**Kick-off memo: one-handed bypass pruning shears**

Home gardeners need a plain pair of bypass shears for flower stems, shoots and green branches. They cut living wood, so the cut must be clean and the bark must not be crushed. We plan 50,000 pairs a year.

**What it must do**
- Take green stems up to 15 mm.
- Survive a hard squeeze of 300 N without any lasting bend. A usual squeeze is 150 to 200 N.
- Open by itself when the hand relaxes. Closing it empty should take no more than 12 N at the middle of the grip.
- Lock shut for the pocket, and unlock, with the hand that holds it. The lock must stay out of the way during work.
- When locked, leave no sharp edge or point exposed in side view.
- Leave at least 15 mm between the grips when shut, so that fingers are not pinched.

**Size and mass**
- No longer than 225 mm when shut.
- No heavier than 260 g.

**Conditions**
- Rain, sap and damp soil, then months in a shed.
- It is often used bare-handed in cold weather, so the palm should not rest on bare metal.
- Owners must be able to adjust the cutting joint, and take it apart for sharpening, with one common household tool.

**About us**
We are a hand-tool forge. We have no plastics moulding, and assembly is bench work by hand, so avoid anything that needs an assembly machine of its own.

**Design reasoning**

**1. Loads first**

I take the hand's pull as centred on the rear half of the grip, 120 mm behind the pivot, and a 15 mm stem as lying 27 mm ahead of it.
- Force on the stem: 300 N × 120 / 27 = 1,330 N.
- Force across the pivot: 1,330 + 300 = about 1,630 N.

The length limit would allow a neck 20 mm longer and a ratio of 140 / 27 = 5.2 instead of 4.4. With each handle open at 32° to the centre line, that would spread the handle ends another 21 mm. The hand is already well stretched, so I stay at 205 mm.

**2. Two forged levers with their handles in one plane**

The jaws must lie side by side to pass each other. Two flat stamped levers 5.5 mm thick would keep that offset all the way back, and a 300 N squeeze would twist the tool with 300 × 5.5 = 1,650 N mm. Posts and lugs would also be separate pieces.

I forge each lever instead. The pivot plate and jaw lie on one side of the sliding plane. Behind the pivot the neck grows to both sides of it, up to 11 mm thick, and both handles are centred on the plane. The spring post and the latch features come out of the same dies.

Both levers are stainless steel 420 at 52 HRC, which holds an edge and resists sap and rain.

**3. A blade that slices and a hook that holds**

- The blade has a convex edge, with a 52 mm radius along its belly, and a single 23° bevel on the outer side. Its flat side runs on the hook.
- The hook's edge is hollow, with radii of 24 and 40 mm, so that the stem stays in it. Its flank is ground at 60°.
- The blade's face leans 0.04 mm into the hook at the point, so that the edges stay in touch along the cut.
- A hollow 0.3 mm deep, starting about 2 mm behind the edge, gives sap somewhere to go.

**4. A pivot that the owner can adjust**

A rivet could not be adjusted or taken apart. A screw in a tapped lever could be worked loose by the turning blade. I use a bolt keyed to the hook half by a 6.2 mm square, so that bolt, hook and nut move as one.

The blade turns on a ground 7.95 mm journal in an 8 mm bore, never on a thread. The journal is 4.8 mm long in a 5.5 mm plate, so the nut closes the blades on each other and not on the journal's end. Bearing pressure is 1,630 / (7.95 × 4.4) = 47 MPa.

**5. One pair of posts for spring and closing stop**

A torsion spring round the bolt would need room between faces that must touch. I put a straight compression spring behind the pivot, over two posts that face each other.
- The wire is 1.1 mm and the mean coil diameter 10 mm, with 13 active turns: about 0.99 N/mm.
- Open, the spring is about 54 mm long against 58 mm free, so it still presses with 4 N and stays on its posts.
- Shut, it is 26.4 mm long and presses with 31 N. At the middle of the grip that is 31 × 27 / 98 = 9 N.
- It is slender and bows when the tool is open, so I keep it no longer than the preload needs.

The post tips are milled flat and meet inside the spring as the closing stop. A 300 N squeeze puts 300 × 120 / 27 = 1,330 N on a flat about 4.4 mm across, or some 87 MPa. Opening ends where the hook's back meets a milled shoulder under the blade half. The stroke is 61°.

**6. A latch within reach of the thumb**

A loop at the handle ends would need the other hand. I hang a small steel stirrup on a lug between the necks. It swings 85° into an undercut notch on the other lever, and the main spring then pulls it under the lip.

Two curved spring washers under the lug press with about 19 N. The drag keeps the latch parked against a small wall during work.

**7. Grips of wood on a full-length tang**

Solid steel grips of the same shape would add about 140 g and break the mass limit, besides being cold. Moulded grips are ruled out.

Each handle has a 2.5 mm tang between two rosewood scales 5 mm thick. Three two-part brass rivets and epoxy hold the scales.

Flush with the wood, the tang's edge and the rivet heads would lie bare in the palm. So the tang is 1 to 1.5 mm narrower than the wood on each side, the heads sit 1 mm deep, and epoxy fills both up to the surface. Scales rebated to close round the tang would need a second set-up.

The tang carries the bending: 300 N × 60 mm / 38 mm³ = 470 MPa, 5 mm behind the neck, where it has narrowed. It narrows along a radius of 18.5 mm, so that no notch adds to this.

**8. Making**

| Piece | Process | What it asks of the shape |
|---|---|---|
| Both levers | drop forge, mill in two set-ups, harden, grind, polish, then grind the edge | 6° draft from one parting plane, 4° at the step to the tang; rounded edges; edge ground after hardening |
| Hook half, also | broach the square hole | a through hole |
| Pivot bolt | cold head, roll the thread, harden, grind the journal, nickel and chrome plate | diameters that step down from the head |
| Scales | rout from sawn strip in one set-up, oil after sanding | flat underside; one shape for all four |
| Handle rivets | cold head from brass wire | hollow under three diameters deep |
| Latch | pierce, blank and fold from strip | one thickness; bend radius equal to it |
| Latch rivet | cold head | a hollow tail to roll over |

**Bought:** M6 washer (ISO 7089) and M6 lock nut (ISO 7040), both in stainless steel A2; main spring, two curved spring washers.

**9. Assembly**

1. Bed two scales in epoxy on each tang. Put in the female rivets and press in the male ones. Fill the groove round the tang and the holes over the rivet heads with epoxy, let it harden, sand flush and oil.
2. Place the spring washers under the lug, slide the latch over them, insert its rivet and roll the tail over.
3. Lay the blade half on the hook half and insert the bolt.
4. Add washer and nut, and tighten until the play is gone and no further.
5. Squeeze the spring short and let it onto both posts.

**10. Check against the brief**

- **50,000 a year:** met by the choice of processes; every joint is bench work.
- **Length, 225 mm at most:** met, 205 mm.
- **Mass, 260 g at most:** met, about 228 g with the epoxy.
- **15 mm stem:** it fits in the open jaws. Whether a usual squeeze cuts it cleanly is to be tested.
- **300 N without lasting bend:** to be tested. The tightest place is the corner of the neck beside the post, estimated at 1,100 MPa in compression, against a yield of about 1,350 MPa.
- **Opens by itself:** to be tested, above all that the spring does not buckle at mid stroke.
- **Closing force, 12 N at most:** met, 9 N plus a little joint friction.
- **Covered edge:** met on the drawing; the hook covers edge and point by about 0.7 mm when latched.
- **15 mm between the grips:** met, 19 mm between the wood. Both grips start 54.5 mm behind the pivot, just behind the parked latch; 4 mm further forward, its end would lie in the gap over their first 3 mm. Those 4 mm cost about 8 g of neck, load the pivot and the closing stop about 3% more, and bend the neck about 5% harder.
- **One-handed lock that stays parked:** to be tested. The drag depends on the lug, the rivet shoulder and the strip together, so lug and shoulder must be gauged.
- **Weather:** to be tested. The nut and washer are stainless steel A2, as plated ones would probably rust first; that leaves the plated bolt as the likeliest to rust. The epoxy round the tang must also hold while the wood swells and shrinks.
- **No bare metal in the palm:** met; at least 1 mm of epoxy covers the tang's edge and the rivet heads. It thins out only over the first 5 mm behind the neck, ahead of the palm.
- **One household tool:** met, a 10 mm spanner.

One more trade-off: fully open, the grips measure 138 mm across the outside at their middle. A small hand must start a thick cut further forward, with less leverage.

The model below leaves out the epoxy, so the groove round each tang and the holes over the rivet heads show open in it.

design.py (build123d, millimetres) builds the pieces and their assembly, and ends with product, the parts list, where each made piece names the folder of its shop programs. Its other words: bodies: what moves as one, the first standing still; joins: how the copies of a body hold; joints: a tree, each at 0 in the pose drawn; after: joints that move first; holds_by: the pair that keeps a setting, or hand, or load; lifted: off the floor for this move; stops: copies that meet at the end of a range; springs: their two ends; order: each copy with the way it comes from, and how far; show: about six seconds of the product at work; set: formed after fitting; yearly: how many are made in a year; spec: the ratings, loads, sizes and flows of such a product; tolerances: datums, sizes and fits that matter, by piece.

FILE: design.py
"""Bypass pruning shears: two forged halves on one bolt, wooden scales, a coil spring and a stirrup latch."""
from itertools import pairwise
from math import cos, pi, radians, sin, tan

from build123d import *


# A half lies about its pivot: jaw toward +y, handle on the +x side, sliding face and die parting at z = 0.
SPREAD, STROKE = 32, 61  # angle of each open handle from the centre line; closing angle
PLATE, DRAFT = 5.5, 6
LAND_D, FIELD_Y, RELIEF = 23, -7, 0.7  # bearing land round the pivot, and the sunk field behind it
SHOULDER_SLOPE, SHOULDER_CORNER, SHOULDER_FOOT = 28, 4, 6  # where the neck grows to both sides of the parting
HOOK_SHOULDER = (7, -13)
BLADE_SHOULDER = (7.5, -4)  # it runs on under the blade half, to stop the hook's back when open
STOP_PATH = [Vector(8, -12.5), Vector(8, -5), Vector(13, -3)]  # of the cutter that faces this stop
CUTTER_D, STOP_RELIEF = 4, 0.1

# Forged outlines: runs of (x, y, width of the rounded edge), with a corner between one run and the next.
NECK = [
    [(-2, -17.5, 1), (3, -18, 1), (8, -18.3, 1), (11.5, -18.6, 1), (13.5, -19.4, 1), (14.2, -20.8, 1.5),
     (13.6, -22.2, 2.6), (13, -24, 3.6), (13, -27.3, 3.6), (13.3, -30.5, 2.2), (13, -33.3, 1), (11, -37, 1),
     (8.6, -43.5, 1.2)],
    [(8.1, -58, 1.5)],
    [(20.3, -58, 1.8), (20, -47, 2.2), (20.6, -40.5, 3), (22.9, -33, 3.2), (24.2, -26, 3.2), (22.7, -19.5, 2.8),
     (18.4, -13.5, 2.1), (12.4, -7, 1.5), (9.3, -3, 0.8)]]
BLADE = [
    [(7.8, 2.5, 0.3)],
    [(9.5, 10.5, 0.3), (11.1, 16.5, 0.3), (11.5, 24, 0.3), (6.6, 46, 0.3)],
    [(-5.5, 61.7, 0.3)],
    [(-8.4, 64.4, 0.3), (-8.2, 57, 0.5), (-8.3, 50, 0.8), (-9, 38, 1.2), (-11, 27.5, 1.2), (-12.8, 18, 1.2),
     (-12.6, 12, 1.2), (-11, 7, 1), (-9.7, 0.5, 0.8), (-9.9, -5.5, 0.8)],
    [(-10.7, -11, 0.8), (-6.5, -14.7, 1)]]
HOOK = [
    [(7.8, 2.5, 0.3), (6.3, 6.8, 0.3), (3.2, 12, 0.3), (0.3, 16.9, 0.3), (-1.9, 24, 0.3), (-1.7, 33, 0.3),
     (1, 42.6, 0.3), (5.3, 50.3, 0.3)],
    [(14.4, 59.3, 0.3), (14.7, 62.3, 0.3)],
    [(11.6, 63.5, 0.5), (1.3, 56.3, 1.5), (-7, 45.5, 2.5), (-11.3, 36, 3), (-13.2, 25, 3), (-12.5, 16, 2.5),
     (-10.5, 9, 1.5), (-9.7, 0.5, 1), (-9.5, -6, 1.5), (-7, -13, 1.5)]]
HOOK_TAPER_Y, HOOK_TAPER = 15, 3.5  # the back of the hook thins toward its tip

# Ground edges: start, heading from +y, and the radius and angle of each arc.
CUTTING_EDGE, BEVEL = ((9.1, 11.3), -24, (20, 18), (52, 66)), 23
COUNTER_EDGE, FLANK = ((6, 8), 52, (24, -50), (40, -62)), 60
SET, SET_Y, POINT_Y = 0.04, 12, 63  # the point leans into the hook, so that the edges press with 5 N
HOLLOW_R, HOLLOW_DEPTH, HOLLOW_IN = 10, 0.3, 4.5  # sap hollow in the blade's inner face, behind its edge

# Spring posts; their milled tips meet as the closing stop, and two pips on each centre the spring's end coil.
POST_Y, POST_D, ROOT_D, POST_TIP, SEAT_X, SEAT_D = -27.3, 6.4, 7.4, -1.4, 12.5, 10.4
SHUT_STOP = Rot(0, 0, STROKE / 2 - SPREAD) * Pos(0, POST_Y)  # on the centre line of the shut shears
PIP_R, PIP_X, PIP_Z = 1.5, 11.4, 2.9
WIRE, COIL_R, TURNS, GUIDED = 1.1, 5, 15, 4.5  # GUIDED: the length that each post keeps straight
FREE_L = 58  # coiled straight; a longer one buckles between the posts and is pinched by their tips

# Handles
GRIP_X, BOLSTER_Y, BOLSTER_GAP, BOLSTER_DRAFT = 14, -54.5, 0.4, 4  # the grips start behind the parked latch
GRIP_L, GRIP_END_W, GRIP_MID_W, GRIP_CORNER = 87, 11.7, 12.8, 5
TANG, SCALE, SCALE_EDGE, NOSE_SLOPE = 2.5, 5, 3, 30
COVER, TANG_ROOT = 1, 5  # epoxy over the tang's edge and the rivet heads; the length in which the tang narrows
RIVET_FIRST, RIVET_PITCH, RIVET_HEAD_D, RIVET_HEAD_H = 13, 28.5, 6, 1.2
BARREL_D, BARREL_L, BARREL_BORE, BARREL_DEPTH = 4, 6.5, 2.8, 5.5
STEM_D, STEM_L = BARREL_BORE + 0.02, 6  # knurled press fit
RIVET_HOLE, COUNTERBORE = BARREL_D + 0.2, RIVET_HEAD_D + 0.1
RIVET_YS = [-RIVET_FIRST - k * RIVET_PITCH for k in range(3)]
RIVET_SEAT = TANG / 2 + SCALE - COVER - RIVET_HEAD_H

# Pivot; the journal ends short of the hook half, so that the lock nut sets the contact of the blades.
HEAD_D, HEAD_TOP_D, HEAD_H, HEAD_RIM = 12, 7.6, 3.3, 0.8
PIVOT_D, PIVOT_PLAY, JOURNAL_L, LEAD_IN = 8, 0.05, PLATE - 0.7, 0.4
KEY, KEY_CORNER, KEY_L, KEY_PLAY = 6.2, 1.2, 5, 0.1  # square that locks the bolt to the hook half
THREAD, BOLT_L, BOLT_POINT = 6, 21, 0.6  # M6 x 1
WASHER_D, WASHER_BORE, WASHER_T = 12, 6.4, 1.6  # ISO 7089
NUT_AF, NUT_HEX, NUT_COLLAR, NUT_H = 10, 5.2, 9.4, 7  # ISO 7040

# Latch; spring washers under the lug give it drag, and the spring draws its bight under the lip of the catch.
LATCH_AT, LUG_W, LUG_T, LUG_CORNER = (4.3, -41.3), 9.2, 4.5, 3.2
LUG_UNDER = 3.3  # forged deeper and milled back, but for a wall that parks the latch clear of the handle
CATCH = [(15, -32), (10.7, -36.7), (0.4, -36.7), (0.4, -44.2), (5.3, -44.2), (4.2, -40), (15, -40)]
CATCH_RADII, CATCH_T = [0.5, 5, 2.5, 2.8, 0.6, 0.5, 0.5], 3.4
NOTCH_AT, NOTCH_SLANT, NOTCH_W, NOTCH_L = (4.5, -40.8), 16, 2, 5.5  # the milled, undercut face of the catch
NOTCH = Location(NOTCH_AT, NOTCH_SLANT)
STRIP, LATCH_L, LATCH_W, EYE_D, EYE_L = 0.8, 12.6, 2, 6, 3.2
LATCH_H = LUG_T + 2 * STRIP
PARKED, SWING = 8, 85  # the latch at rest, and its swing from there into the catch
PARK = Location(LATCH_AT, -PARKED)
LATCHED = 59.1  # the closing angle at which the catch holds the handles
BOW_D, BOW_BORE, BOW_T, BOW_FREE = 7, 3.2, 0.15, 0.7  # curved spring washer; it springs back even from flat
BOW_FITTED = 0.4  # a nested pair presses with about 19 N, which is 1.1 N of drag at the bight
BOW_ROOM = BOW_D + 0.3  # cut into the wall
LUG_SEAT = BOW_FITTED + BOW_T - LUG_T / 2  # the lug is milled on both faces, since they set the washers' squeeze
WALL_SLANT, WALL_PLAY = 4, 0.2  # the wall meets only the corner of the lower eye
WALL = PARK * Rot(0, 0, -WALL_SLANT) * Pos(EYE_D / 2 + WALL_PLAY, 0)
PIN_HEAD_D, PIN_HEAD_H = 5.2, 1.6
PIN_D, PIN_L, LUG_HOLE = 3.1, LATCH_H - STRIP, 3.2  # the lower eye is set on the rivet's shoulder
TAIL_D, TAIL_BORE, TAIL_RIM_D, TAIL_RIM_H, EYE_PLAY = 2, 1.2, 3.2, 0.4, 0.1  # hollow tail, rolled over

TILT = 5
UP, DOWN = (Align.CENTER, Align.CENTER, Align.MIN), (Align.CENTER, Align.CENTER, Align.MAX)


def forged(runs):
    """The body above the parting: drafted walls that round over into a flat top."""
    ring = [p for run in runs for p in run]
    rim = [Vector(x, y) for x, y, _ in ring]
    ways = [(b - a).normalized() for a, b in zip(rim, rim[1:] + rim[:1])]
    inward = [Vector(0, 0, 1).cross(a + b) / (1 + a.dot(b)) for a, b in zip(ways[-1:] + ways, ways)]
    sections = []
    for rise, share in (0, 0), (0.35, 0.06), (0.65, 0.23), (0.86, 0.5), (0.96, 0.76), (1, 1):
        z = rise * PLATE
        points = [p + n * (z * tan(radians(DRAFT)) + share * r[2]) + (0, 0, z) for p, n, r in zip(rim, inward, ring)]
        points.append(points[0])
        edges = []
        for run in runs:
            edges.append(Edge.make_spline(points[:len(run) + 1]))
            points = points[len(run):]
        sections.append(Wire(edges))
    return Solid.make_loft(sections)


def web(outline, thickness, edge=0):
    """A flat part of a forging, drafted both ways from the parting."""
    with BuildPart() as flat:
        extrude(outline, thickness / 2, dir=(0, 0, 1), taper=DRAFT)
        if edge:
            fillet(flat.edges().group_by(Axis.Z)[-1], edge)
        mirror(about=Plane.XY)
    return flat.part


def grip_outline():
    with BuildSketch() as outline:
        with BuildLine():
            side = ThreePointArc((GRIP_END_W / 2, 0), (GRIP_MID_W / 2, -GRIP_L / 2), (GRIP_END_W / 2, -GRIP_L))
            Line((0, 0), side @ 0)
            Line(side @ 1, (0, -GRIP_L))
            mirror(about=Plane.YZ)
        make_face()
        fillet(outline.vertices().filter_by(lambda v: v.Y < -GRIP_L / 2 and abs(v.X) > 1), GRIP_CORNER)
    return outline.sketch


def tang_outline():
    """It starts inside the neck and narrows behind it, to leave a groove for epoxy between the scales."""
    side, end = GRIP_END_W / 2 - COVER, COVER - GRIP_L
    with BuildSketch() as outline:
        with BuildLine():
            root = TangentArc((side, -TANG_ROOT), (GRIP_END_W / 2, 1), tangent=(0, 1))
            Line((0, 1), root @ 1)
            Polyline(root @ 0, (side, end), (0, end))
            mirror(about=Plane.YZ)
        make_face()
        fillet(outline.vertices().filter_by(lambda v: v.Y < -GRIP_L / 2 and abs(v.X) > 1), GRIP_CORNER - COVER)
    return outline.sketch


def field(shoulder):
    """Where the other half moves: the room under the sliding face, and the sunk field up to the sloping shoulder."""
    with BuildPart() as room:
        with Locations((0, 25, RELIEF)):
            Box(60, 90, PLATE + 1, align=DOWN)
        with BuildSketch(Plane.XY.offset(RELIEF)):
            with Locations(shoulder):
                RectangleRounded(40, 40, SHOULDER_CORNER, align=(Align.MIN, Align.MAX))
        extrude(amount=-PLATE - 1, taper=SHOULDER_SLOPE, mode=Mode.SUBTRACT)
        fillet(room.edges(Select.LAST).group_by(Axis.Z)[-1].sort_by_distance(shoulder)[:3], SHOULDER_FOOT)
        with BuildSketch():
            Circle(LAND_D / 2)
            with Locations((0, FIELD_Y)):
                Rectangle(60, 80, align=(Align.CENTER, Align.MIN))
        extrude(amount=RELIEF, mode=Mode.SUBTRACT)
    return room.part


def bolster_step():
    """What lies behind the neck: a drafted step, with a radius where it meets the tang."""
    foot, lean = BOLSTER_Y + BOLSTER_GAP, PLATE * tan(radians(BOLSTER_DRAFT))
    with BuildPart() as step:
        with BuildSketch(Plane.YZ) as profile:
            Polygon((BOLSTER_Y, -1), (BOLSTER_Y, TANG / 2), (foot, TANG / 2), (foot + lean, TANG / 2 + PLATE),
                    (BOLSTER_Y - 5, TANG / 2 + PLATE), (BOLSTER_Y - 5, -1), align=None)
            fillet(profile.vertices().sort_by_distance((foot, TANG / 2))[0], BOLSTER_GAP)
        extrude(amount=2 * GRIP_X)
    return step.part


def lever(jaw, shoulder):
    """A jaw with what both forgings share: pivot plate, neck, tang and spring post."""
    with BuildPart() as half:
        add(forged(NECK + jaw) - bolster_step())
        mirror(about=Plane.XY)
        add(field(shoulder), mode=Mode.SUBTRACT)
        with Locations((GRIP_X, BOLSTER_Y)):
            add(web(tang_outline(), TANG))
        with BuildSketch() as post:
            with Locations((0, POST_Y)):
                Polygon((POST_TIP, 0), (SEAT_X + 6, 0), (SEAT_X + 6, SEAT_D / 2), (SEAT_X + 0.1, SEAT_D / 2),
                        (SEAT_X - 0.3, ROOT_D / 2), (POST_TIP, POST_D / 2), align=None)
            fillet(post.vertices().sort_by_distance((0, 0))[0], POST_D / 2 - 0.2)
        revolve(axis=Axis((0, POST_Y, 0), (1, 0, 0)))
        with Locations((PIP_X, POST_Y, PIP_Z), (PIP_X, POST_Y, -PIP_Z)):
            Sphere(PIP_R)
    return half.part


def blade_forging():
    with BuildSketch() as lug:
        with Locations((LATCH_AT[0] - LUG_W / 2, LATCH_AT[1])):
            RectangleRounded(GRIP_X + 1, LUG_W, LUG_CORNER, align=(Align.MIN, Align.CENTER))
    with BuildPart() as half:
        add(lever(BLADE, BLADE_SHOULDER))
        add(web(lug.sketch, LUG_T, edge=0.7).split(Plane.XY))
        extrude(lug.sketch, -LUG_UNDER, taper=DRAFT)
    return half.part


def hook_forging():
    with BuildSketch() as catch:
        with BuildLine():
            FilletPolyline(*CATCH, radius=CATCH_RADII, close=True)
        make_face()
    with BuildPart() as half:
        add(lever(HOOK, HOOK_SHOULDER))
        split(bisect_by=Plane((0, HOOK_TAPER_Y, PLATE), z_dir=(0, tan(radians(HOOK_TAPER)), 1)), keep=Keep.BOTTOM)
        add(web(catch.sketch, CATCH_T, edge=0.25))
    return half.part


def ground_edge(start, heading, heel, belly):
    """From the heel to past the tip, with the metal on its left."""
    with BuildLine() as edge:
        first = JernArc(start, Vector(0, 1).rotate(Axis.Z, heading), *heel)
        JernArc(first @ 1, first % 1, *belly)
    return edge.wire()


def bevel(edge, angle):
    """The wedge that the wheel takes off."""
    path, slope, high = ground_edge(*edge), tan(radians(angle)), PLATE + 1
    with BuildPart() as wedge:
        with BuildSketch(Plane(path @ 0, x_dir=(path % 0).cross(Vector(0, 0, 1)), z_dir=-(path % 0))):
            Polygon((3, -3 * slope), (3, high), (-high / slope, high), align=None)
        sweep(path=path)
    return wedge.part


def sliding_face(half):
    return half.faces().filter_by(Plane.XY).filter_by_position(Axis.Z, -0.01, 0.01).sort_by(SortBy.AREA)[-1]


def hollow_path():
    """The centre of the ball that cuts the sap hollow, along the belly of the edge and out through the blade's back."""
    belly = ground_edge(*CUTTING_EDGE).edges().sort_by(SortBy.LENGTH)[-1]
    radius, angle = CUTTING_EDGE[-1]
    start = belly @ 0 + Vector(0, 0, 1).cross(belly % 0) * HOLLOW_IN
    return Pos(Z=HOLLOW_DEPTH - HOLLOW_R) * JernArc(start, belly % 0, radius - HOLLOW_IN, angle, mode=Mode.PRIVATE)


def hollow():
    path = hollow_path()
    with BuildPart() as ball:
        with BuildSketch(Plane(path @ 0, z_dir=path % 0)):
            Circle(HOLLOW_R)
        sweep(path=path)
        with Locations(path @ 0):
            Sphere(HOLLOW_R)
    return ball.part


def make_blade_half():
    forging, cuts = blade_forging(), [bevel(CUTTING_EDGE, BEVEL), hollow()]
    lean = Plane((0, SET_Y, 0), z_dir=(0, SET / (POINT_Y - SET_Y), 1))
    with BuildPart() as half:
        extrude(sliding_face(forging), 1)
        split(bisect_by=lean)
        add(forging)
        add(cuts, mode=Mode.SUBTRACT)
        with BuildSketch(Plane.XY.offset(STOP_RELIEF)):
            for start, end in pairwise(STOP_PATH):
                SlotCenterPoint((start + end) / 2, end, CUTTER_D)
        extrude(amount=-PLATE - 1, mode=Mode.SUBTRACT)
        with Locations(SHUT_STOP):
            Box(POST_D, POST_D, POST_D, align=(Align.MAX, Align.CENTER, Align.CENTER), mode=Mode.SUBTRACT)
        with Locations(WALL * Pos(0, 0, LUG_SEAT)):
            Box(LUG_W, LUG_W + 2, LUG_UNDER, align=(Align.MAX, Align.CENTER, Align.MAX), mode=Mode.SUBTRACT)
        with Locations((*LATCH_AT, LUG_SEAT)):
            Cylinder(BOW_ROOM / 2, LUG_UNDER, align=DOWN, mode=Mode.SUBTRACT)
        with Locations((0, 0, PLATE)):
            CounterSinkHole(PIVOT_D / 2, PIVOT_D / 2 + LEAD_IN, counter_sink_angle=90)
        with Locations(LATCH_AT):
            Hole(LUG_HOLE / 2)
        with Locations(*[(GRIP_X, BOLSTER_Y + y) for y in RIVET_YS]):
            Hole(RIVET_HOLE / 2)
    return half.part


def make_hook_half():
    with BuildPart() as half:
        add(hook_forging())
        add(bevel(COUNTER_EDGE, FLANK), mode=Mode.SUBTRACT)
        with Locations(SHUT_STOP):
            Box(POST_D, POST_D, POST_D, align=(Align.MAX, Align.CENTER, Align.CENTER), mode=Mode.SUBTRACT)
        with BuildSketch():
            with Locations(NOTCH * Pos(0, -NOTCH_L / 2)):
                SlotCenterToCenter(NOTCH_L, NOTCH_W, rotation=90)
        extrude(amount=CATCH_T, both=True, mode=Mode.SUBTRACT)
        with BuildSketch():
            RectangleRounded(KEY + KEY_PLAY, KEY + KEY_PLAY, KEY_CORNER)
        extrude(amount=PLATE, mode=Mode.SUBTRACT)
        with Locations(*[(GRIP_X, BOLSTER_Y + y) for y in RIVET_YS]):
            Hole(RIVET_HOLE / 2)
    return half.part


def make_scale():
    nose = Plane((0, 0, PLATE - TANG / 2), z_dir=(0, tan(radians(NOSE_SLOPE)), 1))  # slopes down to the neck
    with BuildPart() as wood:
        extrude(grip_outline(), SCALE, dir=(0, 0, 1))
        fillet(wood.edges().group_by(Axis.Z)[-1].sort_by(Axis.Y)[:-1], SCALE_EDGE)
        split(bisect_by=nose, keep=Keep.BOTTOM)
        with Locations(*[(0, y, SCALE) for y in RIVET_YS]):
            CounterBoreHole(RIVET_HOLE / 2, COUNTERBORE / 2, RIVET_HEAD_H + COVER)
    return wood.part


def make_female_rivet():
    with BuildPart() as rivet:
        Cylinder(RIVET_HEAD_D / 2, RIVET_HEAD_H, align=UP)
        Cylinder(BARREL_D / 2, BARREL_L, align=DOWN)
        with Locations((0, 0, -BARREL_L)):
            Cylinder(BARREL_BORE / 2, BARREL_DEPTH, align=UP, mode=Mode.SUBTRACT)
    return rivet.part


def make_male_rivet():
    with BuildPart() as rivet:
        Cylinder(RIVET_HEAD_D / 2, RIVET_HEAD_H, align=UP)
        Cylinder(STEM_D / 2, STEM_L, align=DOWN)
        chamfer(rivet.edges().sort_by(Axis.Z)[0], LEAD_IN)
    return rivet.part


def make_pivot_bolt():
    with BuildPart() as bolt:
        Cylinder(HEAD_D / 2, HEAD_RIM, align=UP)
        with Locations((0, 0, HEAD_RIM)):
            Cone(HEAD_D / 2, HEAD_TOP_D / 2, HEAD_H - HEAD_RIM, align=UP)
        Cylinder((PIVOT_D - PIVOT_PLAY) / 2, JOURNAL_L, align=DOWN)
        with BuildSketch(Plane.XY.offset(-JOURNAL_L)):
            RectangleRounded(KEY, KEY, KEY_CORNER)
        extrude(amount=-KEY_L)
        Cylinder(THREAD / 2, BOLT_L, align=DOWN)
        chamfer(bolt.edges().sort_by(Axis.Z)[0], BOLT_POINT)
    return bolt.part


def make_washer():
    with BuildPart() as washer:
        Cylinder(WASHER_D / 2, WASHER_T, align=UP)
        Hole(WASHER_BORE / 2)
    return washer.part


def make_lock_nut():
    with BuildPart() as nut:
        with BuildSketch():
            RegularPolygon(NUT_AF / 2, 6, major_radius=False)
        extrude(amount=NUT_HEX)
        Cylinder(NUT_COLLAR / 2, NUT_H, align=UP)
        Hole(THREAD / 2)
    return nut.part


def make_latch():
    with BuildPart() as latch:
        with BuildSketch(Plane.YZ):  # the fold round the lug
            RectangleRounded(2 * LATCH_L, LATCH_H, 2 * STRIP)
            RectangleRounded(2 * (LATCH_L - STRIP), LUG_T, STRIP, mode=Mode.SUBTRACT)
        extrude(amount=EYE_D, both=True)
        with BuildSketch() as plan:  # eye and stem
            Circle(EYE_D / 2)
            Rectangle(EYE_D, EYE_L, align=(Align.CENTER, Align.MAX))
            Rectangle(LATCH_W, LATCH_L + 1, align=(Align.CENTER, Align.MAX))
            fillet(plan.vertices().filter_by_position(Axis.Y, -EYE_D, -1), STRIP / 2)
        extrude(amount=LATCH_H, both=True, mode=Mode.INTERSECT)
        Hole((TAIL_D + EYE_PLAY) / 2)
        Cylinder((PIN_D + EYE_PLAY) / 2, LATCH_H, align=UP, mode=Mode.SUBTRACT)
    return latch.part


def make_spring_washer():
    with BuildPart() as washer:
        with BuildSketch(Plane.XZ):
            with BuildLine():
                bow = [ThreePointArc((-BOW_D / 2, z), (0, z + BOW_FITTED - BOW_T), (BOW_D / 2, z)) for z in (0, BOW_T)]
                for end in 0, 1:
                    Line(bow[0] @ end, bow[1] @ end)
            make_face()
        extrude(amount=BOW_D, both=True)
        Cylinder(BOW_D / 2, 2 * BOW_FREE, mode=Mode.INTERSECT)
        Hole(BOW_BORE / 2)
    return washer.part


DOME = TangentArc((0, PIN_HEAD_H), (PIN_HEAD_D / 2, 0), tangent=(1, 0))


def make_latch_rivet(rim_d=TAIL_RIM_D, rim_h=TAIL_RIM_H):
    with BuildPart() as rivet:
        with BuildSketch(Plane.XZ):
            with BuildLine():
                add(DOME)
                Polyline(DOME @ 0, (0, 0), DOME @ 1)
            make_face()
        revolve()
        Cylinder(PIN_D / 2, PIN_L, align=DOWN)
        Cylinder(TAIL_D / 2, LATCH_H, align=DOWN)
        with Locations((0, 0, -LATCH_H)):
            Cylinder(rim_d / 2, rim_h, align=DOWN)
            Cylinder(TAIL_BORE / 2, rim_h, align=DOWN, mode=Mode.SUBTRACT)
    return rivet.part


def spring_axis():
    """From the seat on the hook half to the seat on the blade half, bowed between the open posts."""
    end, knee = (Vector(SEAT_X - WIRE / 2 - back, POST_Y).rotate(Axis.Z, SPREAD) for back in (0, GUIDED))
    with BuildLine() as axis:
        guide = Line((-end.X, end.Y), (-knee.X, knee.Y))
        TangentArc(guide @ 1, knee, tangent=guide % 1)
        Line(knee, end)
    return axis.wire()

def make_spring():
    axis, up, points = spring_axis(), Vector(0, 0, 1), []
    closed = (WIRE + 0.1) / axis.length  # the share of the axis that each end coil takes
    for k in range(12 * TURNS + 1):
        turn, angle = k / 12, k * pi / 6
        active = min(max(turn - 1, 0), TURNS - 2)
        u = min((turn - active) * closed + active * (1 - 2 * closed) / (TURNS - 2), 1)
        points.append(axis @ u + ((axis % u).cross(up) * cos(angle) - up * sin(angle)) * COIL_R)
    coil, halves = Edge.make_spline(points), 2 * TURNS
    with BuildPart() as spring:
        with BuildSketch(Plane(coil @ 0, z_dir=coil % 0)):
            Circle(WIRE / 2)
        sweep(path=Wire([coil.trim(k / halves, (k + 1) / halves) for k in range(halves)]), is_frenet=True)
    return spring.part


OVER = Rot(0, 180, 0)
LYING = Rot(TILT, 0, 0) * Pos(0, THREAD / 2 - BOLT_POINT, BOLT_L - PLATE)
ON_BLADE = LYING * Rot(0, 0, SPREAD)
ON_HOOK = LYING * Rot(0, 0, -SPREAD) * OVER
ON_LUG = ON_BLADE * PARK
GRIPS = [ON_BLADE * Pos(GRIP_X, BOLSTER_Y), ON_HOOK * Pos(GRIP_X, BOLSTER_Y) * OVER]

if __name__ == "__main__":
    wood, male, female = make_scale(), make_male_rivet(), make_female_rivet()
    assembly = Compound(children=[
        ON_HOOK * make_hook_half(),  # Hook half-1
        ON_BLADE * make_blade_half(),  # Blade half-1
        *[grip * side * Pos(0, 0, TANG / 2) * wood for grip in GRIPS for side in (Rot(), OVER)],  # Scale
        *[grip * Pos(0, y, RIVET_SEAT) * male for grip in GRIPS for y in RIVET_YS],  # Male rivet
        *[grip * OVER * Pos(0, y, RIVET_SEAT) * female for grip in GRIPS for y in RIVET_YS],  # Female rivet
        ON_HOOK * OVER * Pos(0, 0, PLATE) * make_pivot_bolt(),  # Pivot bolt-1
        ON_HOOK * Pos(0, 0, PLATE) * make_washer(),  # Washer-1
        ON_HOOK * Pos(0, 0, PLATE + WASHER_T) * make_lock_nut(),  # Lock nut-1
        ON_LUG * make_latch(),  # Latch-1
        *[ON_LUG * Pos(0, 0, LUG_SEAT - z) * OVER * make_spring_washer() for z in (0, BOW_T)],  # Spring washer
        ON_LUG * Pos(0, 0, LATCH_H / 2) * make_latch_rivet(),  # Latch rivet-1
        LYING * make_spring(),  # Spring-1
    ])


def spot(place, *point):
    return list((place * Pos(*point)).position)


def way(place, *direction):
    return list(Vector(spot(place, *direction)) - place.position)


TOP, UNDER = way(LYING, 0, 0, 1), way(LYING, 0, 0, -1)


def handle_steps(n):
    """The scales are bedded in epoxy and riveted. It also fills the joint at the neck, the groove round the tang and
    the holes over the rivet heads, and is sanded flush."""
    rivets = range(3 * n - 2, 3 * n + 1)
    return [{"put": [f"Scale-{2 * n - 1}"], "from": TOP, "travel": 15},
            {"put": [f"Scale-{2 * n}"], "from": UNDER, "travel": 15},
            {"put": [f"Female rivet-{k}" for k in rivets], "from": UNDER, "travel": 15},
            {"put": [f"Male rivet-{k}" for k in rivets], "from": TOP, "travel": 15}]


BRIGHT = "polished stainless steel"
A2 = {"material": "stainless steel 304", "finish": "stainless steel"}
SPRINGY = {"material": "stainless spring steel 301", "finish": "stainless steel", "flexible": True}
product = {
    "name": "Bypass pruning shears",
    "yearly": 50000,
    "pieces": {
        "Blade half": {"folder": "blade_half", "material": "stainless steel 420", "finish": BRIGHT},
        "Hook half": {"folder": "hook_half", "material": "stainless steel 420", "finish": BRIGHT},
        "Scale": {"folder": "scale", "material": "rosewood", "finish": "rosewood"},
        "Male rivet": {"folder": "male_rivet", "material": "brass C260", "finish": "brass"},
        "Female rivet": {"folder": "female_rivet", "material": "brass C260", "finish": "brass"},
        "Pivot bolt": {"folder": "pivot_bolt", "material": "bolt steel 23MnB4", "finish": "chrome"},
        "Washer": {"bought": "ISO7089 M6", **A2},
        "Lock nut": {"bought": "ISO7040 M6", **A2},
        "Latch": {"folder": "latch", "material": "stainless steel 304", "finish": BRIGHT},
        "Spring washer": {"bought": f"curved spring washer {BOW_BORE} x {BOW_D} x {BOW_T}, free height {BOW_FREE}",
                          **SPRINGY},
        "Latch rivet": {"folder": "latch_rivet", "material": "stainless steel 304", "finish": BRIGHT, "set": True},
        "Spring": {"bought": f"compression spring {WIRE} x {2 * COIL_R + WIRE}, free length {FREE_L}, "
                             f"{TURNS} turns, ends closed", **SPRINGY}},
    "bodies": {
        "hook": ["Hook half-1", "Pivot bolt-1", "Washer-1", "Lock nut-1"],
        "blade": ["Blade half-1", "Scale-1", "Scale-2",
                  *[f"{kind} rivet-{k}" for kind in ("Male", "Female") for k in (1, 2, 3)]],
        "latch": ["Latch-1", "Latch rivet-1", "Spring washer-1", "Spring washer-2"]},
    "joins": [*[[f"Male rivet-{k}", f"Female rivet-{k}", "press"] for k in range(1, 7)],
              *[[f"Scale-{k}", "Blade half-1" if k < 3 else "Hook half-1", "glue"] for k in range(1, 5)],
              ["Latch rivet-1", "Latch-1", "stake"]],
    "joints": [
        # The spring holds it open against its stop; the latch in the catch holds it shut at LATCHED
        {"name": "squeeze", "type": "hinge", "on": "hook", "moves": "blade", "at": spot(LYING, 0, 0, 0), "axis": UNDER,
         "range": [0, STROKE], "lifted": True},
        # The range with the shears shut; when they are open the latch swings on as far as the post
        {"name": "lock", "type": "hinge", "on": "blade", "moves": "latch", "at": spot(ON_LUG, 0, 0, 0), "axis": UNDER,
         "range": [0, SWING], "after": {"squeeze": STROKE}, "lifted": True,
         "holds_by": ["Spring washer-1", "Blade half-1"]}],
    "stops": [{"joint": "squeeze", "at": 0, "between": ["Blade half-1", "Hook half-1"]},
              {"joint": "squeeze", "at": STROKE, "between": ["Blade half-1", "Hook half-1"]},
              {"joint": "lock", "at": 0, "between": ["Latch-1", "Blade half-1"]},
              {"joint": "lock", "at": SWING, "between": ["Latch-1", "Hook half-1"]}],
    "springs": [{"copy": "Spring-1", "from": ["hook", spot(ON_HOOK, SEAT_X, POST_Y, 0)],
                 "to": ["blade", spot(ON_BLADE, SEAT_X, POST_Y, 0)]}],
    "order": [
        {"put": ["Hook half-1"]}, *handle_steps(2),
        {"group": "blade", "steps": [
            {"put": ["Blade half-1"]}, *handle_steps(1),
            *[{"put": [f"Spring washer-{k}"], "from": UNDER, "travel": 10} for k in (1, 2)],
            {"put": ["Latch-1"], "from": way(ON_BLADE, -1, 0, 0), "travel": 12},
            {"put": ["Latch rivet-1"], "from": TOP, "travel": 15}]},
        {"put": ["@blade"], "from": TOP, "travel": 20},
        {"put": ["Pivot bolt-1"], "from": TOP, "travel": 25},
        {"put": ["Washer-1"], "from": UNDER, "travel": 15},
        {"put": ["Lock nut-1"], "from": UNDER, "travel": 15},  # run up until the play is gone, and no tighter
        {"put": ["Spring-1"], "from": way(LYING, 0, -1, 0), "travel": 15}],  # squeezed short, and let onto both posts
    "show": [
        {"move": {"squeeze": STROKE}, "seconds": 0.9}, {"move": {"squeeze": 0}, "seconds": 0.7},
        {"move": {"squeeze": STROKE}, "seconds": 0.9}, {"move": {"lock": SWING - 0.5}, "seconds": 0.9},
        {"move": {"squeeze": LATCHED}, "seconds": 0.6}, {"move": {"squeeze": STROKE}, "seconds": 0.4},
        {"move": {"lock": 0}, "seconds": 0.9}, {"move": {"squeeze": 0}, "seconds": 0.8}],
    "tolerances": {
        "Blade half": {"datums": [[0, FIELD_Y, 0], [PIVOT_D / 2, 0, PLATE / 2]],
                       "features": [{"at": [0, 0, PLATE / 2], "size": "H7", "ra": 0.8},
                                    *[{"at": spot(PARK, -EYE_D / 2, 0, z), "place": 0.04, "ra": 1.6}
                                      for z in (LUG_SEAT, LUG_T / 2)]]},
        "Latch rivet": {"datums": [[(PIN_HEAD_D + PIN_D) / 4, 0, 0]],
                        "features": [{"at": [(PIN_D + TAIL_D) / 4, 0, -PIN_L], "place": 0.07}]},
        "Pivot bolt": {"features": [{"at": [(PIVOT_D - PIVOT_PLAY) / 2, 0, -PLATE / 2], "size": "h7", "ra": 0.8}]}},
    "spec": {"grams": 228, "use": "hand-held, outdoor", "drop_mm": 1500,
             "loads": [{"joint": "squeeze", "newtons": 300}]},
}
